Kick-off: compact brushless DC motor

Our customer is a tool rental firm with a fleet of portable geared drives and burst blowers. Hirers run them hard, start them often in both directions and tug the wiring. The firm wants one small motor for both machines, 1,000 a year. A failed unit is swapped whole. It is a middle-priced product: it must last, but has no budget for showpiece engineering.

Ratings: 24 V, 301 W at the shaft, 0.157 N·m rated, 0.3 N·m briefly at starts, and 20,000 rpm unloaded. The customer's controller limits current to 29 A and time at load. It supplies 5 V for position sensing and expects three switching signals, 120 electrical degrees apart.

The geared drive bolts to the motor's front and keeps its plate below 30 °C; there, rated torque is continuous. The blower bolts to the rear and needs one minute at rated torque from cold, in still air. Both are dry indoor machines. We want 1,000 running hours.

Fixed interfaces:
- Front: 37 mm bore, four M4 on a 46 mm circle, 90° apart, the first 30° anticlockwise from the top seen from the shaft end.
- Rear: 37 mm bore, four M3 on a 48.5 mm circle, at 30° and 90° either side of the top.
- Both bores have sharp edges.
- The shaft line is 24 mm above a flat bed. Nothing may reach below it.
- The output is a plain 5 h6 shaft, its tip 34 mm ahead of the front mounting face, with at least 20 mm free.

The shaft carries a 50 g pinion or fan and a 20 N side load at its tip. The customer's workshop presses the pinions on, and that force must not pass through the bearings.

Leads apart, the motor must fit within 60 mm of width, 55 mm of height above the bed and 60 mm of body length, and weigh no more than 220 g. A 30 N pull on any power lead, or on the signal leads together, must not reach windings or electronics.

# The design

**What the ratings ask for**

At 24 V and 20,000 rpm the motor needs a back-voltage constant near 11 mV·s/rad: 24 / 0.011 = 2,180 rad/s, or about 21,000 rpm before losses. The same constant sets the current: 0.157 / 0.011 = 14 A rated and 0.3 / 0.011 = 27 A at starts, inside the 29 A limit unless the magnets run hot. So no gearing is needed. The hard part is getting the heat out of something this small.

The side load comes next. With bearing centres 37.5 mm apart and the tip 29.3 mm beyond the front one, 20 N becomes 20 × 66.8 / 37.5 = 36 N at the front bearing and 16 N at the rear.

**Rotor inside, heat outside**

I consider an outer rotor. It gives more torque for its length, but both mounts need a still shell, so the spinning bell would need a second shell round it, and the winding's heat would have to leave through a central hub. With the rotor inside, the stator is bonded straight into the shell and heat runs out to the front flange.

Six teeth and four poles keep the frequency at 667 Hz at full speed; eight poles would double it and raise the iron loss. Each tooth has its own coil, so the end turns are short. The stack is 57 sheets of 0.35 mm M270-35A, 31.96 mm across and 19.95 mm long, with a 16.8 mm bore. At 1,000 motors that is 57,000 sheets, enough for a progressive die.

Each coil has 13 turns of 0.8 mm wire. Twelve would put the free speed near 22,600 rpm and fourteen near 19,400, so thirteen it is. The mean turn is about 67 mm, and four coils lie in series between two leads: 0.0172 × 3.48 m / 0.503 mm² = 0.119 ohm. Rated current is 28 A/mm², which is high. Continuous duty therefore depends on the host's cool plate.

PET liners insulate the slots. A moulded PA6-GF30 insulator at each end gives the wire a round crown to bend over and cheeks to hold its layers. One moulding serves both ends.

**A rotor for 20,000 rpm**

Eight neodymium arcs sit in two rows on a turned C45 core. Cogging repeats every 30°, so the second row is turned by 15° to cancel the first. Glue alone is a poor thing to trust at this speed, so a 0.2 mm stainless sleeve goes round them. The magnets press on it with about 0.38 MPa, and 0.38 × 7.8 / 0.2 gives 15 MPa of hoop stress, about 17 MPa with the sleeve's own spin. The rotor is 16 mm across, leaving a 0.4 mm air gap. Brass rings close the ends and are drilled for balance.

The core is pressed on a 10 mm land of the shaft and stops on a collar. I estimate that it slips at no less than 1.6 N·m, five times the peak. Pressing may take 5.6 kN, about 280 MPa of shear in the 1 mm collar, so the shaft is hardened 420 stainless and the press backs the collar.

The shaft's weakest loaded section is the 4.7 mm grinding neck at the front bearing. It sees 570 N·mm, or 56 MPa in bending, and about 62 MPa with the peak torque added. With the 50 g right at the tip, bending resonance comes near 30,000 rpm on rigid bearings. Real bearings give a little and lower that, so it needs a test.

**Bearings tucked into the windings**

Sintered bushes would be cheaper, but at 20,000 rpm with a side load they won't give 1,000 hours. I take two shielded 695 ball bearings, clearance C3. The front seat stands on a boss 15.6 mm across that reaches inside the ring of end turns, which shortens the body.

The rear outer ring is bonded against a shoulder and locates the rotor. The front one slides under a wave washer, 15 N as fitted, so heat can change the lengths without jamming the balls. For pinion pressing, a 3.4 mm hole in the rear hub lets a 3 mm pin back the shaft's tail. A foil disc shuts it afterwards.

**Two mounts in one shell**

The shell is a housing with the front flange and a cap with the rear one, both turned and milled from 6061-T6, then anodised. Die casting would need two tools and draft, and the seats would still be machined; 1,000 a year doesn't carry that. Both pilots have a 1 × 0.2 mm undercut at the root, so a sharp-edged bore seats flat on the flange. The lowest front lug reaches 23.9 mm below the axis, just above the bed. The rear flange has a foot that rests on it.

A 2 mm spigot centres the parts, and four M2.5 × 8 screws hold them through ears. They engage 4.5 mm of thread. Their heads face the front flange across 15 mm, so they take an offset driver. Turning them round would put heads where the rear host sits.

A 2 × 6 mm dowel through the front flange clocks the stack. Epoxy carries the torque.

**Sensing and leads at the rear face**

The rotor magnets end more than 17 mm from the rear board, so a small four-pole magnet on the shaft's tail drives three Hall latches instead. The ring-shaped board turns 0.9 mm either way in slotted holes, about 11 electrical degrees, so timing is set with the motor closed. At speed the signals lag by about 13 degrees. The board can make up most of that for one direction only; for both, the controller must advance.

Three 16 AWG leads leave through an arc slot. Each ends in a solder cup sunk in a moulded block, and a pull goes through a 1 mm ledge into the block and the cap. At 30 N the shear stress in the ledge is 30 / (π × 2.4 × 1) = 4 MPa. The five signal leads are 26 AWG, tied to the board and cap by a bead of epoxy.

**Building it**

The stack is bonded, lined, wound and varnished. The key is pressed into the flange from the side. The housing stands nose down, and stator, wave washer and rotor go in from above. The leads are soldered in their block, which is drawn into the cap as it comes down. Then come the screws, board, timing, epoxy and foil.

The cap stays tied to the windings by its soldered leads, the rear bearing is bonded and the stator can't be replaced. That suits a unit that is swapped whole, but makes a rebuild slow.

**Against the brief**

- 20,000 rpm free: to be tested; I estimate 20,900 rpm.
- 301 W and 0.157 N·m: 301 W comes at about 14.8 A, slightly above rated torque. At exactly 0.157 N·m I expect 17,500 rpm and 288 W, so the two together are missed by 4%. Twelve turns would add speed but take the starting current to 27 × 13 / 12, or about 29 A, which is all the controller gives. So I ask the buyer, before release: will 288 W at rated torque do?
- 0.3 N·m within 29 A: 26 to 27 A, to be tested. Neodymium loses about 0.1% of its field per kelvin, so magnets 70 K warmer need 27 / 0.93 = 29 A, the whole limit. The rotor's temperature must be worked out; if it rises further, I must ask the buyer for more current.
- Continuous duty on a 30 °C plate: 49 W × 1.8 K/W puts the winding 88 °C above the front flange, or near 118 °C if the flange is as cool as the plate. The joint between them may add 12 °C before the 130 °C limit. This needs correct timing: without it the loss is about 62 W, and 62 × 1.8 + 30 gives 142 °C, too hot. To be tested, with the controller's advance as a condition.
- One minute in still air: about 90 s estimated with correct timing, only 60 s without. To be tested. There is no thermistor, so protection rests on the controller's time limit, which can't tell a cold motor from one that a hirer restarts hot. Protection from a hot restart is therefore missed. Before release the motor still needs a thermal cut-out that senses the winding's heat and stops it, and that stop must be tested. The sensor has to fit the 2.2 mm between two coils and keep up with a stall at 29 A, where copper already at 130 °C gains (29 / 0.503)² × 0.0246 / 3.45, or about 24 K a second. Its trip point has to be found too, since continuous duty may already bring the winding to 130 °C, and so has a way for its wires through the cap. With the buyer I must settle which signal makes the controller stop, and stay stopped until the hirer restarts it. The model doesn't have this cut-out.
- 1,000 hours: to be tested; grease life at speed decides it. Only the bearing shields and closed openings keep dust out, so dry indoor use is a real condition.
- Interfaces: met as drawn, with 37 mm pilots, holes on 46 and 48.5 mm circles at the angles asked, and the tip 34 mm ahead of the front face. The shaft has 24 mm free. The pilots need a minus tolerance to enter their bores. The rear foot has no clearance to the bed, so its height may only err toward the axis; the lowest front lug has just 0.08 mm. The M4 heads lie between the two flanges, so they too take an offset driver, as does the one M3 behind a front lug.
- Side load: not yet shown. The 62 MPa leaves out the neck's sharp corners and fatigue over some 10⁹ turns. Both must be worked out for the shaft's hardness, and the corners given a radius if they need it. The 50 g load at full speed is to be tested.
- Pinion pressing: met, with the foil off, the pin in place and the shell left free, so the force runs from tip to tail to pin.
- Size: met at 54.5 mm wide, 48 mm high and a 51 mm body.
- Mass: the pieces add up to just under 190 g. That overruns my 165 g working budget but meets 220 g.
- Lead pull: to be tested on both sets.
- Position signals: met for count and spacing, with three latches 120° apart on two pole pairs; their timing at speed is to be tested.
- Cost: not costed, which must be done before the price can be judged.

design.py (build123d, millimetres) builds the pieces and their assembly, and ends with product, the parts list, where each made piece names the folder of its shop programs. Its other words: bodies: what moves as one, the first standing still; joins: how the copies of a body hold; joints: a tree, each at 0 in the pose drawn; flexible: thin and springy; cables: drawn only; order: each copy with the way it comes from, and how far; show: about six seconds of the product at work; stands: false if it is held, hung or bolted down; mounted: what a wall, door or bench holds; in_place: wound, tied or threaded where it sits; yearly: how many are made in a year; spec: the ratings, loads, sizes and flows of such a product; drives: what moves each axis; tools: tool points with their payload; tolerances: datums, sizes and fits that matter, by piece.

FILE: design.py
"""Brushless DC motor, 24 V, 301 W: six teeth, four poles, inner rotor, Hall sensors, two lugged flanges.

Pieces are built along z, the motor's axis; z = 0 is the rear face and the shaft leaves toward +z.
Angles are about that axis, from the top of the motor (+x of the pieces) toward the viewer.
"""
import math

from build123d import *


# ---- Shell, outside
AXIS_HEIGHT = 24
BARREL_D = 36
PILOT_D = 37  # rear boss and nose
FLANGE_T = 3.5
REAR_FLANGE_Z = 6.5
SEAM_Z = 16.5
FRONT_FLANGE_Z = 37.5
BODY_L = 51
EDGE = 0.4  # chamfer of the pilots
ROOT_R = 0.4  # blend of barrel and front flange
UNDERCUT_W, UNDERCUT_DEPTH = 1, 0.2  # at the root of each pilot: a sharp-edged host bore seats on the flange
BREAK = 0.2  # chamfer of holes and of the seam
LEAD_IN = 0.3
LUG_BLEND_R = 2.5
REAR_RIM_D = 47
REAR_LUG_PCD = 48.5
REAR_LUG_R = 3
REAR_LUG_HOLE_D = 3.4  # for M3
REAR_LUG_ANGLES = (-90, -30, 30, 90)
FOOT_LEAN = 21  # flanks of the rear flange's foot
FOOT_CORNER_R = 1
FRONT_RIM_D = 45
FRONT_LUG_PCD = 46
FRONT_LUG_R = 4
FRONT_LUG_HOLE_D = 4.5  # for M4
FRONT_LUG_ANGLES = (-60, 30, 120, 210)
EAR_ANGLES = (0, 60, 180, 240)
EAR_W = 5
EAR_L = 3.5  # on the housing; on the cap it runs to the flange
EAR_ROOT_R = 1.2  # room for the cutter
EAR_EDGE_R = 0.4
EAR_PCD = 41
CAP_SCREW_D, CAP_SCREW_L, CAP_SCREW_HEAD_D, CAP_SCREW_HEAD_H, CAP_SCREW_KEY = 2.5, 8, 4.5, 2.5, 2  # ISO 4762
CAP_SCREW_FLUTES, CAP_SCREW_FLUTE_R = 14, 0.2  # the head's knurl
CAP_SCREW_CLEAR_D, CAP_SCREW_CORE_D = 2.7, 2.05
EAR_THREAD_L, EAR_DRILL_L = 6, 7.5

# ---- Rear face
HUB_D = 10
RECESS_D = 23
BOARD_Z = 2.2  # the board's outer face
LEAD_SLOT_R, LEAD_SLOT_W = 15, 4
LEAD_SLOT_ANGLE, LEAD_SLOT_SWEEP = 30, 90
END_WALL = 2.5
PIN_HOLE_D = 3.4  # in the hub, under its seal: a 3 mm pin backs the shaft's tail while a pinion is pressed on
SEAL_D, SEAL_T = 9.5, 0.1

# ---- Shell, inside
SPIGOT_D, SPIGOT_L, SPIGOT_PLAY = 34, 2, 0.04
STATOR_SHOULDER_Z, STATOR_SHOULDER_D = 40.5, 31
SHOULDER_RELIEF_W, SHOULDER_RELIEF_DEPTH = 0.6, 0.2
BOSS_D, BOSS_LEAD = 15.6, 0.5  # round each bearing, and how far it stands past it
CHAMBER_D, FRONT_WALL_Z = 30.8, 49.5  # ring-shaped room for the front end turns
LIP_T, LIP_D = 1.5, 6
CAP_FLOOR_Z = 6.5
GUTTER_R, GUTTER_W = 14.6, 4.6  # round the board's recess; the phase leads' block lies in it
REAR_BEARING_Z = 6.2
HUB_BORE_D, HUB_WALL = 8.5, 1
CHIP_POCKET_R, CHIP_POCKET_W, CHIP_POCKET_DEPTH = 8, 5.2, 2
CHIP_POCKETS = ((90, 40), (270, 160))  # middle and sweep
KEY_D, KEY_L, KEY_ANGLE, KEY_PLAY = 2, 6, 180, 0.1  # ISO 2338 dowel through the front flange: it clocks the stack

# ---- Bearings
# The rear one locates the rotor: a push goes through the shaft's shoulder into the cap's, a pull into its bonded seat. The front one slides under the wave washer
BEARING_BORE, BEARING_D, BEARING_W = 5, 13, 4  # 695-2Z, clearance C3
INNER_RING_D, OUTER_RING_BORE, RING_CHAMFER = 7.6, 10.6, 0.2
BALL_D, BALL_PCD, BALL_PLAY = 2, 9.1, 0.02
SHIELD_BORE, SHIELD_SUNK = 7.7, 0.3
WASHER_D, WASHER_BORE, WAVE_T, WAVES, WAVE_LAYERS = 12.6, 10, 0.2, 3, 3
WAVE_H, WAVE_FREE = 1.8, 2.7  # 17 N/mm: 15 N as fitted, 7 to 18 N over all tolerances and heat, with no shims
WAVE_WELD_D, WAVE_WELD_T = 0.8, 0.03

# ---- Stator
TEETH = 6
STATOR_D, STATOR_BORE, STATOR_PLAY = 32, 16.8, 0.04  # slides in cold; its epoxy is cured at 120 C, so the shell keeps the bond in compression
SHEET_T, SHEETS = 0.35, 57  # stacked to height, within half a sheet
TOOTH_W = 4
SHOE_BACK, YOKE_FACE = 9.1, 13.5  # from the axis, along a tooth
SLOT_FLOOR = 13.9  # from the axis, along a slot
SLOT_MOUTH, SLOT_CORNER_R = 2.6, 0.2
PEG_R, PEG_HOLE_D, PEG_D, PEG_L, PEGS = 14.4, 1.6, 1.4, 1.5, 3
GROOVE_R, GROOVE_REACH = 15, 1.3  # floor of the key grooves, which lie behind the teeth that have no peg
LINER_T, LINER_BEND_R, LINER_FLAP = 0.2, 0.2, 1.8
LINER_PROUD, LINER_PLAY = 0.8, 0.05  # each end runs on into an insulator
INSULATOR_D, INSULATOR_T = 30.6, 1
GATE_FLAT_R, GATE_ANGLE = 14.9, 90  # a flat on the rim: the gate's stub passes the stator's shoulder
CHEEK_T, CHEEK_H, CHEEK_W, SLIT_W = 0.9, 5.5, 9.2, 1  # walls that hold the end turns' layers; the coil's start lies in a slit of the outer one
DRAFT, CHEEK_ROOT_R = 0.5, 0.2
WIRE_D, WIRE_PITCH, ENAMEL = 0.8, 0.87, 0.025  # IEC 60317, grade 1
# The turns as they are wound: each one's layer and its place from the yoke. The layers nest in one another; 2.2 stays free between two coils, for a needle 1.6 wide
TURNS = ((0, 0), (0, 1), (0, 2), (0, 3), (1, 3), (1, 2), (1, 1), (1, 0), (2, 0), (2, 1), (2, 2), (3, 1), (2, 3))
CROSSING_RISES = (0, 0, 0, 0.4, 1, 0.3, 0.2, 0.6, 1.2, 0.8, 1.4, 2.1)  # how far each rear end turn rides up on those that it crosses
START_BEND_R, START_BEND = 1.7, 45  # the start's S from the slit into the slot
PHASE_TEETH = (0, 60, 120)  # first coil of U, W and V; each second coil is opposite
LINK_BEND_R, LINK_GAP, LINK_STEP = 2.4, 1.2, 30  # wire from coil to coil, the gap between its two levels, and the degrees between its points
CUP_D, CUP_BORE, CUP_L = 2.4, 1.8, 5
STAR_R, STAR_ANGLE, POST_H, POST_PLAY = 14.3, 330, 2, 0.15  # the star point's cup stands on a post
STAR_SLEEVE_T, STAR_SLEEVE_L = 0.2, 6

# ---- Rotor
SHAFT_D, SHAFT_TIP_Z = 5, 75  # h6
BEARING_GRIP = 0.004  # k5 under the 695 bearings
CORE_SEAT_D, CORE_SEAT_L, CORE_GRIP = 6.5, 10, 0.022  # r5 in the core's H7 bore
SHANK_D, COLLAR_D, COLLAR_L = 6.4, 8.2, 1  # the core stops on the collar, steel on steel
TAIL_D, TAIL_Z = 4, 2
RELIEF_W, RELIEF_DEPTH = 1, 0.15
CENTRE_D = 1.2  # 60 degree centre in each end
GLUE_PLAY = 0.04
POLES, MAGNET_ARC, MAGNET_L, MAGNET_ROWS = 4, 84, 10, 2
CORE_D, CORE_NECK_D = 11, 9  # a balance ring sits on the neck at each end
ROTOR_D, SLEEVE_T, SLEEVE_PLAY = 16, 0.2, 0.2  # epoxy fills the play, which takes up the drawn tube's bore
RING_T = 1.5
SENSE_D, SENSE_L = 8, 3  # 8 mT at the latches, which switch at 2 mT at most

# ---- Hall board
BOARD_T, BOARD_PLAY = 1, 0.2
BOARD_SCREW_R, BOARD_SCREW_ANGLES = 9, (30, 150)
BOARD_SCREW_D, BOARD_SCREW_L, BOARD_SCREW_HEAD_D, BOARD_SCREW_HEAD_H = 1.6, 4, 3.2, 1.3  # ISO 7045
BOARD_HOLE_D, BOARD_SCREW_CORE_D = 1.8, 1.25
BOARD_TRAVEL = 1.8  # in its slotted holes: sets the timing by 11 electrical degrees either way
HALL_R, HALL_ANGLES = 7.6, (330, 90, 210)  # H1, H2 and H3, 120 electrical degrees apart in the order of U, V and W
WIRE_PAD_R, WIRE_PAD_ANGLE, WIRE_PAD_STEP, WIRE_PAD_HOLE_D = 9.6, 270, 12, 0.7
HALL_LEADS = {"H3": "white", "H2": "green", "GND": "black", "H1": "yellow", "+5V": "red"}

# ---- Leads
PHASE_CORE_D, PHASE_LEAD_D, PHASE_SLEEVE_D = 1.5, 2.2, 2.6  # 16 AWG silicone wire
HALL_CORE_D, HALL_LEAD_D, HALL_SLEEVE_D, HALL_TIP_L = 0.5, 1, 3, 3  # 26 AWG, stripped and tinned
LEAD_ANGLES = (8, 30, 52)  # where the phase leads leave the rear face
HALL_LOOP = [(0.5, -7.5, -3), (0.5, -5, -9), (5.5, 2.5, -15), (14.5, 12.5, -19), (24, 20, -19), (31.5, 24, -15.5), (38, 26.5, -11.5), (43, 28.5, -8.5)]
BLOCK_H, BLOCK_SWEEP, BLOCK_PLAY, CUP_PLAY = 6, 106, 0.2, 0.1  # holds the phase leads' cups and shuts their slot from inside
LEAD_GRIP_L, LEDGE_T = 1.5, 1  # in the block: a lead's sleeve, then the ledge that its cup bears on
BLOCK_PEG_D, BLOCK_PEG_L = 3.4, 1  # in the slot's ends
PAD_BEAD_W, PAD_BEAD_T, PAD_BEAD_SWEEP = 3.6, 2, 52  # epoxy round the Hall leads, from the board to the recess's wall

# ---- Worked out
REAR_FLANGE_END = REAR_FLANGE_Z + FLANGE_T
FRONT_FLANGE_END = FRONT_FLANGE_Z + FLANGE_T
SPIGOT_Z = SEAM_Z - SPIGOT_L
EAR_END = SEAM_Z + EAR_L
RECESS_Z = BOARD_Z + BOARD_T
FRONT_SEAT_Z = BODY_L - LIP_T
FRONT_BEARING_Z = FRONT_SEAT_Z - WAVE_H - BEARING_W
FRONT_BOSS_Z, REAR_BOSS_Z = FRONT_BEARING_Z - BOSS_LEAD, REAR_BEARING_Z + BEARING_W + BOSS_LEAD
KEY_Z = FRONT_FLANGE_Z + FLANGE_T / 2
STACK_L = SHEETS * SHEET_T
STACK_Z = STATOR_SHOULDER_Z - STACK_L
STACK_MID = STACK_Z + STACK_L / 2
LINER_L = STACK_L + 2 * LINER_PROUD
MAGNET_Z = STACK_MID - MAGNET_ROWS * MAGNET_L / 2
SLEEVE_Z, SLEEVE_L = MAGNET_Z - RING_T, MAGNET_ROWS * MAGNET_L + 2 * RING_T
COLLAR_Z = SLEEVE_Z + SLEEVE_L
CORE_SEAT_Z = COLLAR_Z - RELIEF_W - CORE_SEAT_L
MAGNET_D = RING_D = ROTOR_D - 2 * SLEEVE_T - SLEEVE_PLAY
SKEW = 360 / math.lcm(TEETH, POLES) / MAGNET_ROWS  # from one row of magnets to the next, so that their cogging cancels
HALF_PITCH = 180 / TEETH
TOOTH_ANGLES = [2 * HALF_PITCH * k for k in range(TEETH)]
POST_D = CUP_BORE - POST_PLAY
PLATE_Z = STACK_Z - INSULATOR_T  # outer face of the rear insulator's plate
CUP_Z = END_WALL + LEAD_GRIP_L + LEDGE_T
WIRE_PAD_ANGLES = [WIRE_PAD_ANGLE + WIRE_PAD_STEP * (k - (len(HALL_LEADS) - 1) / 2) for k in range(len(HALL_LEADS))]
FOOT_HALF = (REAR_RIM_D / 2 - AXIS_HEIGHT * math.sin(math.radians(FOOT_LEAN))) / math.cos(math.radians(FOOT_LEAN))
UP = (Align.CENTER, Align.CENTER, Align.MIN)
DOWN = (Align.CENTER, Align.CENTER, Align.MAX)
REARWARD, FORWARD = Vector(0, 0, -1), Vector(0, 0, 1)


def polar(r, angle):
    return r * math.cos(math.radians(angle)), r * math.sin(math.radians(angle))


def spot(r, angle, z):
    return Vector(*polar(r, angle), z)


def circle_of(r, angles, z=0):
    return [(*polar(r, a), z) for a in angles]


def rims(part, d, z):
    """The round edges of diameter d at height z."""
    return [e for e in part.edges().filter_by(GeomType.CIRCLE) if abs(2 * e.radius - d) < 1e-3 and abs(e.arc_center.Z - z) < 1e-3]


def corners_at(sketch, r):
    """The corners of a sketch that lie on the circle of radius r, without the circle's own seam."""
    on_circle = [v for v in sketch.vertices() if abs(math.hypot(v.X, v.Y) - r) < 1e-3]
    round_edges = [e for e in sketch.edges().filter_by(GeomType.CIRCLE) if abs(e.radius - r) < 1e-3]
    return [v for v in on_circle if sum(e.distance_to(v) < 1e-4 for e in round_edges) == 1]


# ---------------------------------------------------------------- shell

def front_flange_outline(blend=LUG_BLEND_R):
    with BuildSketch() as outline:
        Circle(FRONT_RIM_D / 2)
        with PolarLocations(FRONT_LUG_PCD / 2, len(FRONT_LUG_ANGLES), FRONT_LUG_ANGLES[0]):
            Circle(FRONT_LUG_R)
        fillet(corners_at(outline, FRONT_RIM_D / 2), blend)
    return outline.sketch


def rear_flange_outline(blend=LUG_BLEND_R):
    tangent = 90 + FOOT_LEAN
    with BuildSketch() as outline:
        Circle(REAR_RIM_D / 2)
        with Locations(*circle_of(REAR_LUG_PCD / 2, REAR_LUG_ANGLES)):
            Circle(REAR_LUG_R)
        fillet(corners_at(outline, REAR_RIM_D / 2), blend)
        Polygon(polar(REAR_RIM_D / 2, tangent), (-AXIS_HEIGHT, FOOT_HALF), (-AXIS_HEIGHT, -FOOT_HALF), polar(REAR_RIM_D / 2, -tangent), align=None)
        fillet(outline.vertices().group_by(Axis.X)[0], FOOT_CORNER_R)
    return outline.sketch


def eared_outline(blend=EAR_ROOT_R):
    """The barrel with its screw ears, the same on cap and housing."""
    with BuildSketch() as outline:
        for angle in EAR_ANGLES:
            Rectangle(REAR_RIM_D, EAR_W, rotation=angle, align=(Align.MIN, Align.CENTER))
        Circle(BARREL_D / 2)
        Circle(REAR_RIM_D / 2, mode=Mode.INTERSECT)
        fillet(corners_at(outline, BARREL_D / 2), blend)
        fillet(corners_at(outline, REAR_RIM_D / 2), EAR_EDGE_R)
    return outline.sketch


def arc_slot(r, width, middle, sweep):
    with BuildSketch() as slot:
        with BuildLine(mode=Mode.PRIVATE):
            path = CenterArc((0, 0), r, middle - sweep / 2, sweep)
        SlotArc(path, width)
    return slot.sketch


def ring_outline(d, bore):
    with BuildSketch() as ring:
        Circle(d / 2)
        Circle(bore / 2, mode=Mode.SUBTRACT)
    return ring.sketch


def make_housing():
    with BuildPart() as housing:
        # Spigot, ears, barrel, flange and nose
        with Locations((0, 0, SPIGOT_Z)):
            Cylinder((SPIGOT_D - SPIGOT_PLAY) / 2, SPIGOT_L, align=UP)
        extrude(eared_outline().moved(Pos(Z=SEAM_Z)), EAR_L)
        with Locations((0, 0, EAR_END)):
            Cylinder(BARREL_D / 2, FRONT_FLANGE_Z - EAR_END, align=UP)
        extrude(front_flange_outline().moved(Pos(Z=FRONT_FLANGE_Z)), FLANGE_T)
        with Locations((0, 0, FRONT_FLANGE_END)):
            Cylinder(PILOT_D / 2, BODY_L - FRONT_FLANGE_END, align=UP)
        extrude(ring_outline(PILOT_D, PILOT_D - 2 * UNDERCUT_DEPTH).moved(Pos(Z=FRONT_FLANGE_END)), UNDERCUT_W, mode=Mode.SUBTRACT)
        # Stator seat with its relief and shoulder, bearing seat, shaft hole, room for the end turns round the boss
        for d, start, end in ((STATOR_D, SPIGOT_Z, STATOR_SHOULDER_Z),
                              (STATOR_D + 2 * SHOULDER_RELIEF_DEPTH, STATOR_SHOULDER_Z - SHOULDER_RELIEF_W, STATOR_SHOULDER_Z),
                              (STATOR_SHOULDER_D, STATOR_SHOULDER_Z, FRONT_BOSS_Z),
                              (BEARING_D, FRONT_BOSS_Z, FRONT_SEAT_Z),
                              (LIP_D, FRONT_SEAT_Z, BODY_L)):
            with Locations((0, 0, start)):
                Cylinder(d / 2, end - start, align=UP, mode=Mode.SUBTRACT)
        extrude(ring_outline(CHAMBER_D, BOSS_D).moved(Pos(Z=FRONT_BOSS_Z)), FRONT_WALL_Z - FRONT_BOSS_Z, mode=Mode.SUBTRACT)
        # Edges
        chamfer(rims(housing, PILOT_D, BODY_L), EDGE)
        chamfer(rims(housing, SPIGOT_D - SPIGOT_PLAY, SPIGOT_Z) + rims(housing, STATOR_D, SPIGOT_Z) + rims(housing, BEARING_D, FRONT_BOSS_Z) + rims(housing, LIP_D, BODY_L), LEAD_IN)
        fillet(rims(housing, BARREL_D, FRONT_FLANGE_Z), ROOT_R)
        # Mounting holes, screw holes, and the reamed hole for the key
        with Locations(*circle_of(FRONT_LUG_PCD / 2, FRONT_LUG_ANGLES, FRONT_FLANGE_END)):
            CounterSinkHole(FRONT_LUG_HOLE_D / 2, FRONT_LUG_HOLE_D / 2 + BREAK, FLANGE_T, 90)
        with Locations(*circle_of(EAR_PCD / 2, EAR_ANGLES, EAR_END)):
            Hole(CAP_SCREW_CLEAR_D / 2, EAR_L)
        with Locations(Rot(Z=KEY_ANGLE) * Pos(FRONT_RIM_D / 2, 0, KEY_Z) * Rot(Y=90)):
            CounterSinkHole(KEY_D / 2, KEY_D / 2 + LEAD_IN, FRONT_RIM_D / 2 - GROOVE_R, 90)
    return housing.part


def make_rear_cap():
    with BuildPart() as cap:
        # Boss, flange with lugs and foot, skirt with ears
        Cylinder(PILOT_D / 2, REAR_FLANGE_Z, align=UP)
        extrude(rear_flange_outline().moved(Pos(Z=REAR_FLANGE_Z)), FLANGE_T)
        extrude(eared_outline().moved(Pos(Z=REAR_FLANGE_END)), SEAM_Z - REAR_FLANGE_END)
        chamfer(cap.faces().sort_by(Axis.Z)[-1].edges(), BREAK)
        extrude(ring_outline(PILOT_D, PILOT_D - 2 * UNDERCUT_DEPTH).moved(Pos(Z=REAR_FLANGE_Z)), -UNDERCUT_W, mode=Mode.SUBTRACT)
        # Register for the spigot, bearing seat, room for the sensor magnet, hole for the backing pin, floor round the boss, gutter
        for d, floor in ((SPIGOT_D, REAR_BOSS_Z), (BEARING_D, REAR_BEARING_Z), (HUB_BORE_D, HUB_WALL), (PIN_HOLE_D, 0)):
            with Locations((0, 0, floor)):
                Cylinder(d / 2, SEAM_Z - floor, align=UP, mode=Mode.SUBTRACT)
        for bore, floor in ((BOSS_D, CAP_FLOOR_Z), (2 * GUTTER_R - GUTTER_W, END_WALL)):
            extrude(ring_outline(2 * GUTTER_R + GUTTER_W, bore).moved(Pos(Z=floor)), REAR_BOSS_Z - floor, mode=Mode.SUBTRACT)
        # Board recess round the hub, pockets for the board's parts, slot for the phase leads
        extrude(ring_outline(RECESS_D, HUB_D), RECESS_Z, mode=Mode.SUBTRACT)
        for middle, sweep in CHIP_POCKETS:
            extrude(arc_slot(CHIP_POCKET_R, CHIP_POCKET_W, middle, sweep), RECESS_Z + CHIP_POCKET_DEPTH, dir=(0, 0, 1), mode=Mode.SUBTRACT)
        extrude(arc_slot(LEAD_SLOT_R, LEAD_SLOT_W, LEAD_SLOT_ANGLE, LEAD_SLOT_SWEEP), END_WALL + LEAD_IN, dir=(0, 0, 1), mode=Mode.SUBTRACT)
        # Edges
        chamfer(rims(cap, PILOT_D, 0), EDGE)
        chamfer([e for e in cap.edges().group_by(Axis.Z)[0] if e.radius < PILOT_D / 2 - 2 * EDGE], BREAK)
        chamfer(rims(cap, SPIGOT_D, SEAM_Z) + rims(cap, BEARING_D, REAR_BOSS_Z), LEAD_IN)
        # Mounting holes, and tapped holes for the cap screws and the board screws
        with Locations(*[Pos(p) * Rot(X=180) for p in circle_of(REAR_LUG_PCD / 2, REAR_LUG_ANGLES, REAR_FLANGE_Z)]):
            CounterSinkHole(REAR_LUG_HOLE_D / 2, REAR_LUG_HOLE_D / 2 + BREAK, FLANGE_T, 90)
        with Locations(*circle_of(EAR_PCD / 2, EAR_ANGLES, SEAM_Z)):
            Hole(CAP_SCREW_D / 2, EAR_THREAD_L)
            Hole(CAP_SCREW_CORE_D / 2, EAR_DRILL_L)
        with Locations(*circle_of(BOARD_SCREW_R, BOARD_SCREW_ANGLES, CAP_FLOOR_Z)):
            Hole(BOARD_SCREW_D / 2, CAP_FLOOR_Z - RECESS_Z)
    return cap.part


def make_phase_lead_relief():
    """A pull on a lead goes through its cup into a ledge, and through the block into the cap's end wall. z = 0 lies on that wall."""
    ends = (LEAD_SLOT_ANGLE - LEAD_SLOT_SWEEP / 2, LEAD_SLOT_ANGLE + LEAD_SLOT_SWEEP / 2)
    with BuildPart() as block:
        extrude(arc_slot(GUTTER_R, GUTTER_W - BLOCK_PLAY, LEAD_SLOT_ANGLE, BLOCK_SWEEP), BLOCK_H, dir=(0, 0, 1), taper=DRAFT)
        with Locations(*circle_of(LEAD_SLOT_R, ends)):
            Cylinder(BLOCK_PEG_D / 2, BLOCK_PEG_L, align=DOWN)
        chamfer(rims(block, BLOCK_PEG_D, -BLOCK_PEG_L), LEAD_IN)
        # Pockets for the cups; two more core out the ends
        with Locations(*circle_of(GUTTER_R, (*LEAD_ANGLES, *ends), BLOCK_H)):
            CounterSinkHole((CUP_D + CUP_PLAY) / 2, (CUP_D + CUP_PLAY) / 2 + BREAK, BLOCK_H - LEAD_GRIP_L - LEDGE_T, 90)
        with Locations(*circle_of(GUTTER_R, LEAD_ANGLES)):
            Cylinder(PHASE_SLEEVE_D / 2, LEAD_GRIP_L, align=UP, mode=Mode.SUBTRACT)
            Cylinder(CUP_BORE / 2, BLOCK_H, align=UP, mode=Mode.SUBTRACT)
    return block.part


# ---------------------------------------------------------------- stator

def slot_wall(inset=0):
    """Corners of one slot's wall from shoe to shoe; the slot follows the tooth on +x. inset moves the wall into the slot."""
    sin, cos = math.sin(math.radians(HALF_PITCH)), math.cos(math.radians(HALF_PITCH))
    shoe, yoke, side = SHOE_BACK + inset, YOKE_FACE - inset, TOOTH_W / 2 + inset
    half = [(shoe, (shoe * sin - SLOT_MOUTH / 2) / cos), (shoe, side), (yoke, side), (yoke, (SLOT_FLOOR - inset - yoke * cos) / sin)]
    return [Vector(u, v) for u, v in half] + [Vector(u, -v).rotate(Axis.Z, 2 * HALF_PITCH) for u, v in half[::-1]]


def slots(inset=0):
    """All slots with their mouths, which run into the bore."""
    wall, inward = slot_wall(inset), Vector(polar(-STATOR_BORE / 4, HALF_PITCH))
    with BuildSketch() as sketch:
        with PolarLocations(0, TEETH):
            Polygon(wall[0] + inward, *wall, wall[-1] + inward, align=None)
    return sketch.sketch


def lamination_window():
    """Bore and slots, as the die cuts them."""
    with BuildSketch() as window:
        Circle(STATOR_BORE / 2)
        add(slots())
        fillet([v for v in window.vertices() if Vector(v).length > SHOE_BACK], SLOT_CORNER_R)
    return window.sketch


def key_groove():
    """Corners of the groove in which the key lies."""
    half, out = (KEY_D + KEY_PLAY) / 2, GROOVE_R + GROOVE_REACH
    return [Vector(u, v).rotate(Axis.Z, KEY_ANGLE) for u, v in ((GROOVE_R, -half), (out, -half), (out, half), (GROOVE_R, half))]


def key_grooves():
    with BuildSketch() as grooves:
        with PolarLocations(0, PEGS):
            Polygon(*key_groove(), align=None)
        fillet(grooves.vertices(), SLOT_CORNER_R)
    return grooves.sketch


def make_lamination():
    with BuildPart() as sheet:
        with BuildSketch():
            Circle((STATOR_D - STATOR_PLAY) / 2)
            add(lamination_window(), mode=Mode.SUBTRACT)
            add(key_grooves(), mode=Mode.SUBTRACT)
            with PolarLocations(PEG_R, PEGS):
                Circle(PEG_HOLE_D / 2, mode=Mode.SUBTRACT)
        extrude(amount=SHEET_T)
    return sheet.part


def liner_line(inset):
    """The liner's corners at a depth in its film; the flaps lie behind the shoes."""
    wall = slot_wall(inset)
    flap = lambda tip, root: root + (tip - root).normalized() * (LINER_FLAP - inset)
    return [flap(wall[0], wall[1]), *wall[1:-1], flap(wall[-1], wall[-2])]


def make_slot_liner():
    back, face = liner_line(0), liner_line(LINER_T)
    with BuildPart() as liner:
        with BuildSketch():
            with BuildLine():
                FilletPolyline(*back, radius=LINER_BEND_R + LINER_T)
                FilletPolyline(*face, radius=LINER_BEND_R)
                Line(back[0], face[0])
                Line(back[-1], face[-1])
            make_face()
        extrude(amount=LINER_L, dir=(0, 0, 1))
    return liner.part


def make_insulator():
    side, start, end = TOOTH_W / 2 + LINER_T, SHOE_BACK + LINER_T, YOKE_FACE - LINER_T
    with BuildPart() as insulator:
        # A plate over yoke and teeth; the liners' ends stand in its windows
        with BuildSketch():
            add(ring_outline(INSULATOR_D, STATOR_BORE))
            add(slots(-LINER_PLAY), mode=Mode.SUBTRACT)
            add(key_grooves(), mode=Mode.SUBTRACT)
            with Locations(Rot(Z=GATE_ANGLE) * Pos(X=GATE_FLAT_R)):
                Rectangle(INSULATOR_D, INSULATOR_D, align=(Align.MIN, Align.CENTER), mode=Mode.SUBTRACT)
        extrude(amount=INSULATOR_T)
        # Cheeks inside and outside each coil, flush with the liners; the inner ones are as wide as the shoes
        with BuildSketch(Plane.XY.offset(INSULATOR_T)):
            RegularPolygon(start, TEETH, major_radius=False, rotation=HALF_PITCH)
            Circle(STATOR_BORE / 2, mode=Mode.SUBTRACT)
            with PolarLocations(start, TEETH, HALF_PITCH):
                Rectangle(start, SLOT_MOUTH, mode=Mode.SUBTRACT)
            with PolarLocations(end + CHEEK_T / 2, TEETH):
                Rectangle(CHEEK_T, CHEEK_W)
                with Locations((0, side + SLIT_W / 2)):
                    Rectangle(2 * CHEEK_T, SLIT_W, mode=Mode.SUBTRACT)
        extrude(amount=CHEEK_H, taper=DRAFT)
        roots = insulator.edges().filter_by(GeomType.LINE).filter_by_position(Axis.Z, INSULATOR_T, INSULATOR_T)
        backs = [e for e in roots if any(abs(e.center().rotate(Axis.Z, a).X - end - CHEEK_T) < 1e-3 for a in TOOTH_ANGLES)]
        fillet(backs, CHEEK_ROOT_R)
        # A half-round crown on each tooth, for the wire; it covers the liners' ends
        with BuildSketch(Plane.YZ.offset(start - CHEEK_T / 2)):
            with Locations((0, INSULATOR_T)):
                Circle(side)
                Rectangle(2 * side, side, align=(Align.CENTER, Align.MIN), mode=Mode.INTERSECT)
        crown = extrude(amount=end - start + CHEEK_T, mode=Mode.PRIVATE)
        with PolarLocations(0, TEETH):
            add(crown)
        # Post for the star point's cup, pegs into the stack
        with Locations(spot(STAR_R, -STAR_ANGLE, INSULATOR_T)):
            Cylinder(POST_D / 2, POST_H, align=UP)
        with PolarLocations(PEG_R, PEGS):
            Cylinder(PEG_D / 2, PEG_L, align=DOWN)
        chamfer(rims(insulator, POST_D, INSULATOR_T + POST_H) + rims(insulator, PEG_D, -PEG_L), BREAK)
    return insulator.part


def coil_bends():
    """The wire's way round the tooth on +x, about the middle of the stack: its start, each bend as (from, heading, to), its finish.
    It steps from turn to turn and from layer to layer at the rear end, where both tails stand."""
    end = STACK_L / 2 + INSULATOR_T
    u, v = YOKE_FACE - LINER_T - WIRE_PITCH / 2, TOOTH_W / 2 + LINER_T + ENAMEL + WIRE_D / 2
    # The start comes down the outer cheek's slit, and steps into the corner of the first slot
    sin, cos = math.sin(math.radians(START_BEND)), math.cos(math.radians(START_BEND))
    foot, half_s = Vector(u, -v, -end), Vector(cos - 1, 0, sin) * START_BEND_R
    knee = foot - half_s * 2
    bends = [(knee, FORWARD, foot - half_s), (foot - half_s, Vector(-sin, 0, cos), foot), (Vector(u, -v, end), FORWARD, Vector(u, v, end))]
    for (layer, place), rise in zip(TURNS[1:], CROSSING_RISES):
        start = Vector(u, v, -end - rise)
        u, v = foot.X - (place + layer % 2 / 2) * WIRE_PITCH, -foot.Y + layer * WIRE_PITCH * math.sqrt(3) / 2
        bends += [(start, REARWARD, Vector(u, -v, start.Z)), (Vector(u, -v, end), FORWARD, Vector(u, v, end))]
    return Vector(knee.X, knee.Y, -end - CHEEK_H), bends, Vector(u, v, -end - CHEEK_H)


def make_coil():
    start, bends, finish = coil_bends()
    with BuildPart() as coil:
        with BuildLine() as way:
            here = start
            for begin, heading, end in bends:
                if begin != here:
                    Line(here, begin)
                TangentArc(begin, end, tangent=heading)
                here = end
            Line(here, finish)
        with BuildSketch(Plane(start, z_dir=(0, 0, 1))):
            Circle(WIRE_D / 2)
        sweep(path=way.wire())
    return coil.part


# ---------------------------------------------------------------- rotor

def shaft_profile(stock=0):
    """Radius and z from the tail to the tip; stock is left on the faces that are ground."""
    output, journal = SHAFT_D / 2 + stock, (BEARING_BORE + BEARING_GRIP) / 2 + stock
    seat, tail = (CORE_SEAT_D + CORE_GRIP) / 2 + stock, (TAIL_D - GLUE_PLAY) / 2 + stock
    neck, seat_neck, shank, collar = SHAFT_D / 2 - RELIEF_DEPTH, CORE_SEAT_D / 2 - RELIEF_DEPTH, SHANK_D / 2, COLLAR_D / 2
    step, shoulder = TAIL_Z + SENSE_L, REAR_BEARING_Z + BEARING_W
    return [(tail - LEAD_IN - stock, TAIL_Z), (tail, TAIL_Z + LEAD_IN + stock), (tail, step),
            (journal - LEAD_IN - stock, step), (journal, step + LEAD_IN + stock), (journal, shoulder - RELIEF_W), (neck, shoulder - RELIEF_W), (neck, shoulder),
            (shank - BREAK, shoulder), (shank, shoulder + BREAK), (shank, CORE_SEAT_Z - RELIEF_W), (seat, CORE_SEAT_Z),
            (seat, COLLAR_Z - RELIEF_W), (seat_neck, COLLAR_Z - RELIEF_W), (seat_neck, COLLAR_Z),
            (collar, COLLAR_Z), (collar, COLLAR_Z + COLLAR_L), (shank, COLLAR_Z + COLLAR_L), (shank, FRONT_BEARING_Z),
            (neck, FRONT_BEARING_Z), (neck, FRONT_BEARING_Z + RELIEF_W), (journal, FRONT_BEARING_Z + RELIEF_W),
            (journal, FRONT_SEAT_Z), (output, BODY_L), (output, SHAFT_TIP_Z - LEAD_IN - stock), (output - LEAD_IN - stock, SHAFT_TIP_Z)]


CENTRE_DEPTH = CENTRE_D / 2 / math.tan(math.radians(30))


def make_shaft():
    with BuildPart() as shaft:
        with BuildSketch(Plane.XZ):
            Polygon((0, TAIL_Z + CENTRE_DEPTH), (CENTRE_D / 2, TAIL_Z), *shaft_profile(), (CENTRE_D / 2, SHAFT_TIP_Z), (0, SHAFT_TIP_Z - CENTRE_DEPTH), align=None)
        revolve(axis=Axis.Z)
    return shaft.part


def tube(d, bore, length, outer_chamfer=0, inner_chamfer=0):
    with BuildPart() as piece:
        Cylinder(d / 2, length, align=UP)
        Cylinder(bore / 2, length, align=UP, mode=Mode.SUBTRACT)
        for size, across in ((outer_chamfer, d), (inner_chamfer, bore)):
            if size:
                chamfer(rims(piece, across, 0) + rims(piece, across, length), size)
    return piece.part


def make_rotor_core():
    with BuildPart() as core:
        add(tube(CORE_NECK_D - GLUE_PLAY, CORE_SEAT_D, SLEEVE_L, BREAK, LEAD_IN))
        extrude(ring_outline(CORE_D - GLUE_PLAY, CORE_SEAT_D).moved(Pos(Z=RING_T)), MAGNET_ROWS * MAGNET_L)
    return core.part


def make_balance_ring():
    return tube(RING_D, CORE_NECK_D, RING_T, BREAK, LEAD_IN)


def make_rotor_sleeve():
    return tube(ROTOR_D, ROTOR_D - 2 * SLEEVE_T, SLEEVE_L)


def make_hall_board():
    with BuildPart() as board:
        with BuildSketch():
            Circle(RECESS_D / 2 - BOARD_PLAY)
            Circle(HUB_D / 2 + BOARD_PLAY, mode=Mode.SUBTRACT)
            with Locations(*[Rot(Z=a) * Pos(X=BOARD_SCREW_R) for a in BOARD_SCREW_ANGLES]):
                SlotCenterToCenter(BOARD_TRAVEL, BOARD_HOLE_D, rotation=90, mode=Mode.SUBTRACT)
            with Locations(*circle_of(WIRE_PAD_R, WIRE_PAD_ANGLES)):
                Circle(WIRE_PAD_HOLE_D / 2, mode=Mode.SUBTRACT)
        extrude(amount=BOARD_T)
    return board.part


# ---------------------------------------------------------------- bought parts

def make_magnet():
    with BuildPart() as magnet:
        with BuildSketch(Plane.XZ):
            with Locations((CORE_D / 2, 0)):
                Rectangle((MAGNET_D - CORE_D) / 2, MAGNET_L, align=Align.MIN)
        revolve(axis=Axis.Z, revolution_arc=MAGNET_ARC)
    return magnet.part


def make_sensor_magnet():
    return tube(SENSE_D, TAIL_D, SENSE_L, BREAK)


def make_inner_ring():
    with BuildPart() as ring:
        add(tube(INNER_RING_D, BEARING_BORE, BEARING_W, 0, RING_CHAMFER))
        with Locations((0, 0, BEARING_W / 2)):  # raceway
            Torus(BALL_PCD / 2, BALL_D / 2 + BALL_PLAY, mode=Mode.SUBTRACT)
    return ring.part


def make_outer_ring():
    with BuildPart() as ring:
        add(tube(BEARING_D, OUTER_RING_BORE, BEARING_W, RING_CHAMFER))
        with Locations((0, 0, SHIELD_SUNK)):
            add(tube(OUTER_RING_BORE, SHIELD_BORE, BEARING_W - 2 * SHIELD_SUNK))
        with Locations((0, 0, BEARING_W / 2)):
            Torus(BALL_PCD / 2, BALL_D / 2)
    return ring.part


def make_wave_washer():
    """Its layers lie crest to crest, with a spot weld at each."""
    pitch = (WAVE_H + WAVE_WELD_T) / WAVE_LAYERS
    rise = (pitch - WAVE_WELD_T - WAVE_T) / 2
    wave = lambda d: Edge.make_spline([(*polar(d / 2, a), rise + rise * math.cos(math.radians(WAVES * a))) for a in range(0, 360, 10)], periodic=True)
    with BuildPart() as washer:
        layer = extrude(Face.make_surface_from_curves(wave(WASHER_BORE), wave(WASHER_D)), amount=WAVE_T, dir=(0, 0, 1), mode=Mode.PRIVATE)
        with Locations(*[Pos(Z=k * pitch) * Rot(Z=k * 180 / WAVES) for k in range(WAVE_LAYERS)]):
            add(layer)
        for k in range(1, WAVE_LAYERS):
            with Locations((0, 0, k * pitch - WAVE_WELD_T / 2)), PolarLocations((WASHER_D + WASHER_BORE) / 4, WAVES, (k - 1) * 180 / WAVES):
                Cylinder(WAVE_WELD_D / 2, WAVE_T)
    return washer.part


def make_solder_cup():
    return tube(CUP_D, CUP_BORE, CUP_L)


def make_star_sleeve():
    return tube(CUP_D + GLUE_PLAY + 2 * STAR_SLEEVE_T, CUP_D + GLUE_PLAY, STAR_SLEEVE_L)


def make_stator_key():
    with BuildPart() as dowel:
        Cylinder(KEY_D / 2, KEY_L, align=UP)
        chamfer(dowel.edges().filter_by(GeomType.CIRCLE), BREAK)
    return dowel.part


def make_hub_seal():
    with BuildPart() as seal:
        Cylinder(SEAL_D / 2, SEAL_T, align=UP)
    return seal.part


def hall_lead_root(angle):
    """A Hall lead from its pad to the sleeve: two points and their headings."""
    mouth, beyond = map(Vector, HALL_LOOP[:2])
    return (spot(WIRE_PAD_R, angle, BOARD_Z), mouth), (REARWARD, (beyond - mouth).normalized())


def make_hall_lead_relief():
    """Epoxy as it sets round the leads. It ties them and the board's rim to the cap, so that a tug doesn't bend the board."""
    with BuildPart() as bead:
        extrude(arc_slot((RECESS_D - PAD_BEAD_W) / 2, PAD_BEAD_W, WIRE_PAD_ANGLE, PAD_BEAD_SWEEP).moved(Pos(Z=BOARD_Z)), PAD_BEAD_T, dir=REARWARD)
        for (start, end), (leaving, arriving) in map(hall_lead_root, WIRE_PAD_ANGLES):
            third = (end - start).length / 3
            with BuildLine() as way:
                Bezier(start, start + leaving * third, end - arriving * third, end)
            with BuildSketch(Plane(start)):
                Circle(HALL_LEAD_D / 2)
            sweep(path=way.wire(), mode=Mode.SUBTRACT)
    return bead.part


def make_cap_screw():
    with BuildPart() as screw:
        Cylinder(CAP_SCREW_HEAD_D / 2, CAP_SCREW_HEAD_H, align=UP)
        Cylinder(CAP_SCREW_D / 2, CAP_SCREW_L, align=DOWN)
        chamfer(rims(screw, CAP_SCREW_HEAD_D, CAP_SCREW_HEAD_H) + rims(screw, CAP_SCREW_D, -CAP_SCREW_L), LEAD_IN)
        with BuildSketch(Plane.XY.offset(CAP_SCREW_HEAD_H)):
            RegularPolygon(CAP_SCREW_KEY / 2, 6, major_radius=False)
        extrude(amount=-CAP_SCREW_HEAD_H * 0.55, mode=Mode.SUBTRACT)
        with Locations((0, 0, LEAD_IN)), PolarLocations((CAP_SCREW_HEAD_D + CAP_SCREW_FLUTE_R) / 2, CAP_SCREW_FLUTES, 180 / CAP_SCREW_FLUTES):  # knurl
            Cylinder(CAP_SCREW_FLUTE_R, CAP_SCREW_HEAD_H, align=UP, mode=Mode.SUBTRACT)
    return screw.part


def make_board_screw():
    with BuildPart() as screw:
        Cylinder(BOARD_SCREW_HEAD_D / 2, BOARD_SCREW_HEAD_H, align=UP)
        fillet(rims(screw, BOARD_SCREW_HEAD_D, BOARD_SCREW_HEAD_H), BOARD_SCREW_HEAD_H * 0.55)
        Cylinder(BOARD_SCREW_D / 2, BOARD_SCREW_L, align=DOWN)
        chamfer(rims(screw, BOARD_SCREW_D, -BOARD_SCREW_L), BREAK)
        with BuildSketch(Plane.XY.offset(BOARD_SCREW_HEAD_H)):  # cross recess
            Rectangle(BOARD_SCREW_D, BOARD_SCREW_D / 4)
            Rectangle(BOARD_SCREW_D / 4, BOARD_SCREW_D)
        extrude(amount=-BOARD_SCREW_HEAD_H * 0.6, mode=Mode.SUBTRACT)
    return screw.part


# ---------------------------------------------------------------- assembly

MOTOR = Plane((0, 0, AXIS_HEIGHT), x_dir=(0, 0, 1), z_dir=(1, 0, 0))
FLIP = Rot(X=180)


def at(z, angle=0, r=0):
    return MOTOR.location * Rot(Z=angle) * Pos(r, 0, z)

if __name__ == "__main__":
    lamination, liner, insulator, coil, cup = make_lamination(), make_slot_liner(), make_insulator(), make_coil(), make_solder_cup()
    magnet, ring, inner_ring, outer_ring = make_magnet(), make_balance_ring(), make_inner_ring(), make_outer_ring()
    cap_screw, board_screw = make_cap_screw(), make_board_screw()
    assembly = Compound(children=[
        at(0) * make_housing(),  # Housing-1
        at(0) * make_rear_cap(),  # Rear cap-1
        *[at(EAR_END, a, EAR_PCD / 2) * cap_screw for a in EAR_ANGLES],  # Cap screw
        at(KEY_Z, KEY_ANGLE, GROOVE_R + BREAK) * Rot(Y=90) * make_stator_key(),  # Stator key-1
        *[at(STACK_Z + k * SHEET_T) * lamination for k in range(SHEETS)],  # Lamination
        *[at(STACK_Z - LINER_PROUD, a) * liner for a in TOOTH_ANGLES],  # Slot liner
        at(STACK_Z) * FLIP * insulator,  # Insulator-1
        at(STATOR_SHOULDER_Z) * insulator,  # Insulator-2
        *[at(STACK_MID, a) * coil for a in TOOTH_ANGLES],  # Coil
        *[at(CUP_Z, a, GUTTER_R) * cup for a in LEAD_ANGLES],  # Solder cup
        at(PLATE_Z - CUP_L, STAR_ANGLE, STAR_R) * cup,  # Solder cup-4
        at(PLATE_Z - STAR_SLEEVE_L, STAR_ANGLE, STAR_R) * make_star_sleeve(),  # Star sleeve-1
        at(0) * make_shaft(),  # Shaft-1
        at(SLEEVE_Z) * make_rotor_core(),  # Rotor core-1
        *[at(MAGNET_Z + row * MAGNET_L, k * 360 / POLES + row * SKEW) * magnet for row in range(MAGNET_ROWS) for k in range(POLES)],  # Magnet
        at(SLEEVE_Z) * ring,  # Balance ring-1
        at(COLLAR_Z - RING_T) * ring,  # Balance ring-2
        at(SLEEVE_Z) * make_rotor_sleeve(),  # Rotor sleeve-1
        at(TAIL_Z) * make_sensor_magnet(),  # Sensor magnet-1
        *[at(z) * inner_ring for z in (REAR_BEARING_Z, FRONT_BEARING_Z)],  # Bearing inner ring
        *[at(z) * outer_ring for z in (REAR_BEARING_Z, FRONT_BEARING_Z)],  # Bearing outer ring
        at(FRONT_SEAT_Z - WAVE_H) * make_wave_washer(),  # Wave washer-1
        at(BOARD_Z) * make_hall_board(),  # Hall board-1
        *[at(BOARD_Z, a, BOARD_SCREW_R) * FLIP * board_screw for a in BOARD_SCREW_ANGLES],  # Board screw
        at(END_WALL) * make_phase_lead_relief(),  # Phase lead relief-1
        at(0) * make_hall_lead_relief(),  # Hall lead relief-1
        at(-SEAL_T) * make_hub_seal(),  # Hub seal-1
    ])


# ---------------------------------------------------------------- wiring

def world(point):
    return [round(c, 2) for c in MOTOR.from_local_coords(Vector(point))]


def cable(d, finish, points, first=()):
    """A cable through points given along the motor's axis; first: its directions at the first points."""
    points = [Vector(p) for p in points]
    legs = [(b - a).normalized() for a, b in zip(points, points[1:])]
    ways = [legs[0], *(a + b for a, b in zip(legs, legs[1:])), legs[-1]]
    ways[:len(first)] = first
    turned = lambda way: [round(c, 3) for c in MOTOR.from_local_coords(way.normalized()) - MOTOR.origin]
    return {"d": d, "finish": finish, "through": [["stator", world(p), turned(w)] for p, w in zip(points, ways)]}


COLOURS = {"yellow": "#d2b41e plastic", "blue": "#173f94 plastic", "green": "#14705a plastic", "red": "#c0281e plastic", "white": "white plastic", "black": "black plastic"}
# Each phase lead: its way under the sleeve, and its way from there to its free end; the fine-stranded wire is bent at two diameters
PHASE_LEADS = {
    "yellow": ([(15.5, 2.5, -7), (19.5, 3, -10), (30.5, 7, -10.5)], [(40, 10, -9), (50, 11.5, -6.5)]),
    "blue": ([(14.5, 7.5, -7), (19.5, 6, -9), (27.5, 5.5, -4.5)], [(31, 6, -2.5), (37, 6, 2), (43, 5, 7)]),
    "green": ([(10, 11.5, -5), (13, 11, -7.5), (21.5, 9.5, -7.5)], [(33, 10, -6), (42.5, 10.5, -2)]),
}
HALL_ENDS = {"yellow": (54, 32, -6), "green": (51, 32, -4), "white": (50, 32, -2), "red": (46.5, 30.5, -2), "black": (47, 29, -5)}


def phase_leads():
    """Each is one wire from its cup to its free end; its stripped, its sleeved and its plain length are three cables"""
    cables = []
    for (colour, (sleeved, plain)), angle in zip(PHASE_LEADS.items(), LEAD_ANGLES):
        cup, ledge, face = (spot(GUTTER_R, angle, z) for z in (CUP_Z + CUP_L / 2, CUP_Z - LEDGE_T, 0))
        cables.append(cable(PHASE_CORE_D, "tin", [cup, ledge]))
        cables.append(cable(PHASE_SLEEVE_D, "black rubber", [ledge, face, *sleeved], [REARWARD, REARWARD]))
        cables.append(cable(PHASE_LEAD_D, COLOURS[colour], sleeved[-1:] + plain))
    return cables


def hall_leads():
    """The five leads lie side by side in their sleeve; here they share its centre line"""
    cables = [cable(HALL_SLEEVE_D, "black rubber", HALL_LOOP)]
    for colour, angle in zip(HALL_LEADS.values(), WIRE_PAD_ANGLES):
        (pad, _), headings = hall_lead_root(angle)
        end = Vector(HALL_ENDS[colour])
        cables.append(cable(HALL_LEAD_D, COLOURS[colour], [pad, *HALL_LOOP, end], headings))
        cables.append(cable(HALL_CORE_D, "tin", [end, end + (end - Vector(HALL_LOOP[-1])).normalized() * HALL_TIP_L]))
    return cables


def link(tail, goal, arriving, behind=0):
    """Magnet wire from a coil's tail to another's or into a cup. A long one spirals behind the end turns, clear of its neighbours."""
    (r0, a0), (r1, a1) = [(math.hypot(p.X, p.Y), math.degrees(math.atan2(p.Y, p.X))) for p in (tail, goal)]
    sweep = (a1 - a0 + 180) % 360 - 180
    run, level = math.radians(abs(sweep)) * (r0 + r1) / 2, tail.Z - LINK_BEND_R - behind
    on_spiral = lambda f: spot(r0 + f * (r1 - r0), a0 + f * sweep, level)
    count, bend = math.ceil(abs(sweep) / LINK_STEP), LINK_BEND_R / run
    stops = [bend + (1 - 2 * bend) * k / count for k in range(count + 1)] if bend < 0.3 else [0.5]
    ways = [on_spiral(f + 0.01) - on_spiral(f - 0.01) for f in stops]
    return cable(WIRE_D, "copper", [tail, *map(on_spiral, stops), goal], [REARWARD, *ways, arriving])


def winding_links():
    """The magnet wire between the coils: cup, first coil, half-way round, second coil, star point."""
    start, finish = [tail + Vector(0, 0, STACK_MID) for tail in coil_bends()[::2]]
    on = lambda point, angle: point.rotate(Axis.Z, angle)
    links = []
    for k, (tooth, angle) in enumerate(zip(PHASE_TEETH, LEAD_ANGLES)):
        in_star = spot(STAR_R, STAR_ANGLE, PLATE_Z - CUP_L) + spot((CUP_BORE - WIRE_D) / 2, STAR_ANGLE - 30 - 120 * k, 0)
        links.append(link(on(start, tooth), spot(GUTTER_R, angle, CUP_Z + CUP_L), REARWARD))
        links.append(link(on(finish, tooth), on(start, tooth + 180), FORWARD))
        links.append(link(on(finish, tooth + 180), in_star, FORWARD, behind=LINK_GAP))
    return links


def copies(name, count, first=1):
    return [f"{name}-{k}" for k in range(first, first + count)]


def put(names, way, travel):
    return {"put": [names] if isinstance(names, str) else names, "from": way, "travel": travel}


REAR, FRONT, BELOW = [-1, 0, 0], [1, 0, 0], [0, 0, -1]
SHEET_NAMES, MAGNET_NAMES, COIL_NAMES = copies("Lamination", SHEETS), copies("Magnet", MAGNET_ROWS * POLES), copies("Coil", TEETH)
PHASE_CUPS = copies("Solder cup", len(LEAD_ANGLES))
ANODISED = "#9a9a9e anodised aluminium"

product = {
    "name": "Brushless DC motor 24 V 301 W with two lugged flanges",
    "yearly": 1000,
    "pieces": {
        "Housing": {"folder": "housing", "material": "aluminium 6061-T6", "finish": ANODISED},
        "Rear cap": {"folder": "rear_cap", "material": "aluminium 6061-T6", "finish": ANODISED},
        "Lamination": {"folder": "lamination", "material": "electrical steel M270-35A", "finish": "steel"},
        "Slot liner": {"folder": "slot_liner", "material": "PET", "finish": "white plastic"},
        "Insulator": {"folder": "insulator", "material": "PA6-GF30", "finish": "black plastic"},
        "Coil": {"folder": "coil", "material": "copper", "finish": "copper", "flexible": True},
        "Shaft": {"folder": "shaft", "material": "stainless steel 420", "finish": "bright steel"},
        "Rotor core": {"folder": "rotor_core", "material": "steel C45", "finish": "steel"},
        "Balance ring": {"folder": "balance_ring", "material": "brass C360", "finish": "brass"},
        "Rotor sleeve": {"folder": "rotor_sleeve", "material": "stainless steel 304", "finish": "stainless steel"},
        "Hall board": {"folder": "hall_board", "material": "FR4", "finish": "green plastic"},
        "Phase lead relief": {"folder": "phase_lead_relief", "material": "PA6-GF30", "finish": "#d8d2c0 plastic"},
        # Glued on in a fixture that spaces and skews them; magnetised on the finished rotor, north and south outward in turn
        "Magnet": {"bought": "arc magnet, neodymium N45SH 150 C, 15.4 x 11 x 10, 84 degrees", "material": "neodymium", "finish": "nickel", "grams": 1.6},
        "Sensor magnet": {"bought": "ring magnet 8 x 4 x 3, four poles along its axis, neodymium 150 C", "material": "neodymium", "finish": "nickel", "grams": 0.84},
        "Bearing inner ring": {"bought": "BEARING 695"},
        "Bearing outer ring": {"bought": "BEARING 695"},
        "Wave washer": {"bought": f"wave spring washer for a 13 mm bearing, three layers of 12.6 x 10 x 0.2 crest to crest, {WAVE_FREE} free, 15 N at {WAVE_H}", "material": "spring steel", "finish": "bright steel", "grams": 0.22, "flexible": True},
        "Solder cup": {"bought": "solder cup terminal for 16 AWG, tinned brass tube 2.4 x 1.8 x 5", "material": "brass", "finish": "tin", "grams": 0.08},
        "Star sleeve": {"bought": "polyester heat-shrink tube 3 x 0.2, 150 C, 6 long", "material": "PET", "finish": "black plastic", "grams": 0.01},
        "Hall lead relief": {"bought": "two-part epoxy resin paste 150 C, a bead as strain relief", "material": "epoxy resin", "finish": "black plastic", "grams": 0.1},
        "Hub seal": {"bought": "self-adhesive aluminium foil disc 9.5 x 0.1", "material": "aluminium", "finish": ANODISED, "grams": 0.02},
        "Stator key": {"bought": f"ISO2338 {KEY_D}x{KEY_L}"},
        "Cap screw": {"bought": f"ISO4762 M{CAP_SCREW_D}x{CAP_SCREW_L}", "finish": "bright steel"},
        "Board screw": {"bought": f"ISO7045 M{BOARD_SCREW_D}x{BOARD_SCREW_L}", "finish": "bright steel"},
    },
    "bodies": {
        "stator": ["Housing-1"],
        "rotor": ["Shaft-1", "Rotor core-1", *MAGNET_NAMES, *copies("Balance ring", 2), "Rotor sleeve-1", "Sensor magnet-1", *copies("Bearing inner ring", 2)],
    },
    "joins": [
        *[[a, b, "glue"] for a, b in zip(SHEET_NAMES, SHEET_NAMES[1:])],  # the sheets' bonding varnish, baked
        *[[sheet, "Housing-1", "glue"] for sheet in SHEET_NAMES[:-2]],  # the last two lie over the relief
        ["Stator key-1", "Housing-1", "press"],
        *[[name, insulator, "glue"] for name in COIL_NAMES for insulator in copies("Insulator", 2)],  # the winding's varnish, dipped and baked
        ["Solder cup-4", "Insulator-1", "glue"],  # soldered first, off the nylon post
        ["Star sleeve-1", "Solder cup-4", "glue"],  # shrunk on, then bonded by the winding's varnish
        *[[name, "Phase lead relief-1", "glue"] for name in PHASE_CUPS],
        ["Phase lead relief-1", "Rear cap-1", "glue"],
        *[["Hall lead relief-1", name, "glue"] for name in ("Hall board-1", "Rear cap-1")],
        ["Hub seal-1", "Rear cap-1", "glue"],
        ["Bearing outer ring-1", "Rear cap-1", "glue"],  # retaining compound, which sets while the wave washer holds the ring on its shoulder
        *[[name, "Rear cap-1", "glue"] for name in (*copies("Cap screw", len(EAR_ANGLES)), *copies("Board screw", len(BOARD_SCREW_ANGLES)))],  # thread locker that a key undoes
        ["Rotor core-1", "Shaft-1", "press"],
        ["Sensor magnet-1", "Shaft-1", "glue"],
        *[[name, "Rotor core-1", "glue"] for name in (*copies("Balance ring", 2), *MAGNET_NAMES)],
        *[["Rotor sleeve-1", name, "glue"] for name in (*copies("Balance ring", 2), *MAGNET_NAMES)],
        *[[name, "Shaft-1", "press"] for name in copies("Bearing inner ring", 2)],
    ],
    "joints": [{"name": "shaft", "type": "hinge", "on": "stator", "moves": "rotor", "at": world((0, 0, STACK_MID)), "axis": FRONT}],
    # 26 turns a phase: 11 mV s/rad, 0.12 ohm and 74 uH between leads; cogging is about 3 mN m. At 24 V and even Hall timing, either way round,
    # that is 20,900 rpm free, 17,500 rpm and 14 A at 0.157 N m, 301 W at 14.8 A, and 26 A at 0.3 N m.
    # Duty at 0.157 N m, to the winding's limit of 130 C: without end on a host that keeps the front flange under 40 C, and 90 s from cold (S2) in still air.
    # At that speed the Hall signals come 13 electrical degrees late: the controller's advance, or the board's slots for one sense, make up for it. With neither, S2 is 60 s.
    "drives": [{"joint": "shaft", "by": ["Coil-1", "Magnet-1"], "rated": 0.157, "peak": 0.3, "speed": 20000 * 6, "brake": False}],
    "tools": [{"on": "Shaft-1", "at": world((0, 0, SHAFT_TIP_Z)), "payload_kg": 0.05}],  # a pinion or fan
    # Rails, both from the host's controller, which also holds the fuse, the limits of 29 A, 20,000 rpm and time at load, and the stop switch that cuts the bridge:
    #   24 V, 15.6 A rated, 29 A peak: its six-transistor bridge feeds U, V and W through the yellow, green and blue 16 AWG leads.
    #     Each lead ends in a solder cup in the block behind the slot; the wire runs on through two opposite coils to the star cup.
    #   5 V, 20 mA: the red and black 26 AWG leads feed the three Hall latches on the board.
    # Sensors: H1, H2 and H3 pull the yellow, green and white 26 AWG leads low at the controller's Hall inputs. There is no brake and no fan.
    #   H1 switches where the back voltage from U to V passes zero, H2 where that from V to W does, and H3 where that from W to U does.
    "cables": [*phase_leads(), *hall_leads(), *winding_links()],
    "order": [
        {"group": "stator", "steps": [
            {"put": SHEET_NAMES[:1]},
            *[put(name, FRONT, 5) for name in SHEET_NAMES[1:]],
            put(copies("Slot liner", TEETH), FRONT, 20),
            put("Insulator-1", REAR, 5),
            put("Insulator-2", FRONT, 5),
            *[{"put": [name], "in_place": "wound"} for name in COIL_NAMES],
            put("Solder cup-4", REAR, 10),
            put("Star sleeve-1", REAR, 10),
        ]},
        {"group": "rotor", "steps": [
            {"put": ["Shaft-1"]},
            put("Rotor core-1", REAR, 45),  # the press backs the collar, so the shaft's ends carry nothing
            put("Balance ring-2", FRONT, 40),
            *[put(name, REAR, 45) for name in MAGNET_NAMES[::-1]],
            put("Balance ring-1", REAR, 25),
            put("Rotor sleeve-1", REAR, 45),
            put(["Bearing inner ring-1", "Bearing outer ring-1"], REAR, 12),
            put(["Bearing inner ring-2", "Bearing outer ring-2"], FRONT, 35),
            put("Sensor magnet-1", REAR, 5),  # in a fixture, its poles midway between those of the two rows
        ]},
        {"group": "terminals", "steps": [
            {"put": ["Phase lead relief-1"]},
            put(PHASE_CUPS, FRONT, 8),  # the leads come through the block, and are soldered in with the coils' tails
        ]},
        # The housing stands nose down from here on: all goes in from above, and the wave washer lies at the bottom of its seat
        {"put": ["Housing-1"]},
        put("Stator key-1", BELOW, 10),  # pressed in as far as a gauge in the bore
        put("@stator", REAR, 40),  # the front insulator leads the stack in, and a groove takes the key
        put("Wave washer-1", REAR, 40),
        put("@rotor", REAR, 65),
        put("@terminals", REAR, 12),  # it stands on the three tails; its leads draw it into the gutter as the cap comes down
        put("Rear cap-1", REAR, 20),
        # The front flange stands in line with the screws: they go in from the side, and take an offset driver
        *[{"put": [name], "path": [[CAP_SCREW_L + 1, 0, 0], [0, *[round(c, 2) for c in (-polar(10, a)[1], polar(10, a)[0])]]]} for name, a in zip(copies("Cap screw", len(EAR_ANGLES)), EAR_ANGLES)],
        put("Hall board-1", REAR, 6),
        put(copies("Board screw", len(BOARD_SCREW_ANGLES)), REAR, 8),  # tightened once the timing is set against the back voltage
        {"put": ["Hall lead relief-1"], "in_place": "poured"},
        put("Hub seal-1", REAR, 3),
    ],
    "show": [{"move": {"shaft": 90}, "seconds": 1}, {"move": {"shaft": 2160}, "seconds": 3, "steady": True}, {"move": {"shaft": 0}, "seconds": 2}],
    # The shaft's press seats are drawn at the middle of their bands: k5 under both bearings, r5 under the core
    "tolerances": {"Shaft": {"features": [{"at": [round((d + grip) / 2, 3), 0, round(z, 2)], "size": "js5"} for d, grip, z in (
        (BEARING_BORE, BEARING_GRIP, REAR_BEARING_Z + BEARING_W / 2),
        (BEARING_BORE, BEARING_GRIP, FRONT_BEARING_Z + BEARING_W / 2),
        (CORE_SEAT_D, CORE_GRIP, CORE_SEAT_Z + CORE_SEAT_L / 2))]}},
    "stands": False,
    "mounted": ["Housing-1"],  # bolted to its host by the front lugs
    "spec": {"grams": 165, "volts": 24, "watts": 374, "loads": [{"joint": "shaft", "newton_metres": 0.3}, {"on": "Shaft-1", "newtons": 20, "way": [0, 0, -1], "at": world((0, 0, SHAFT_TIP_Z))}]},
}
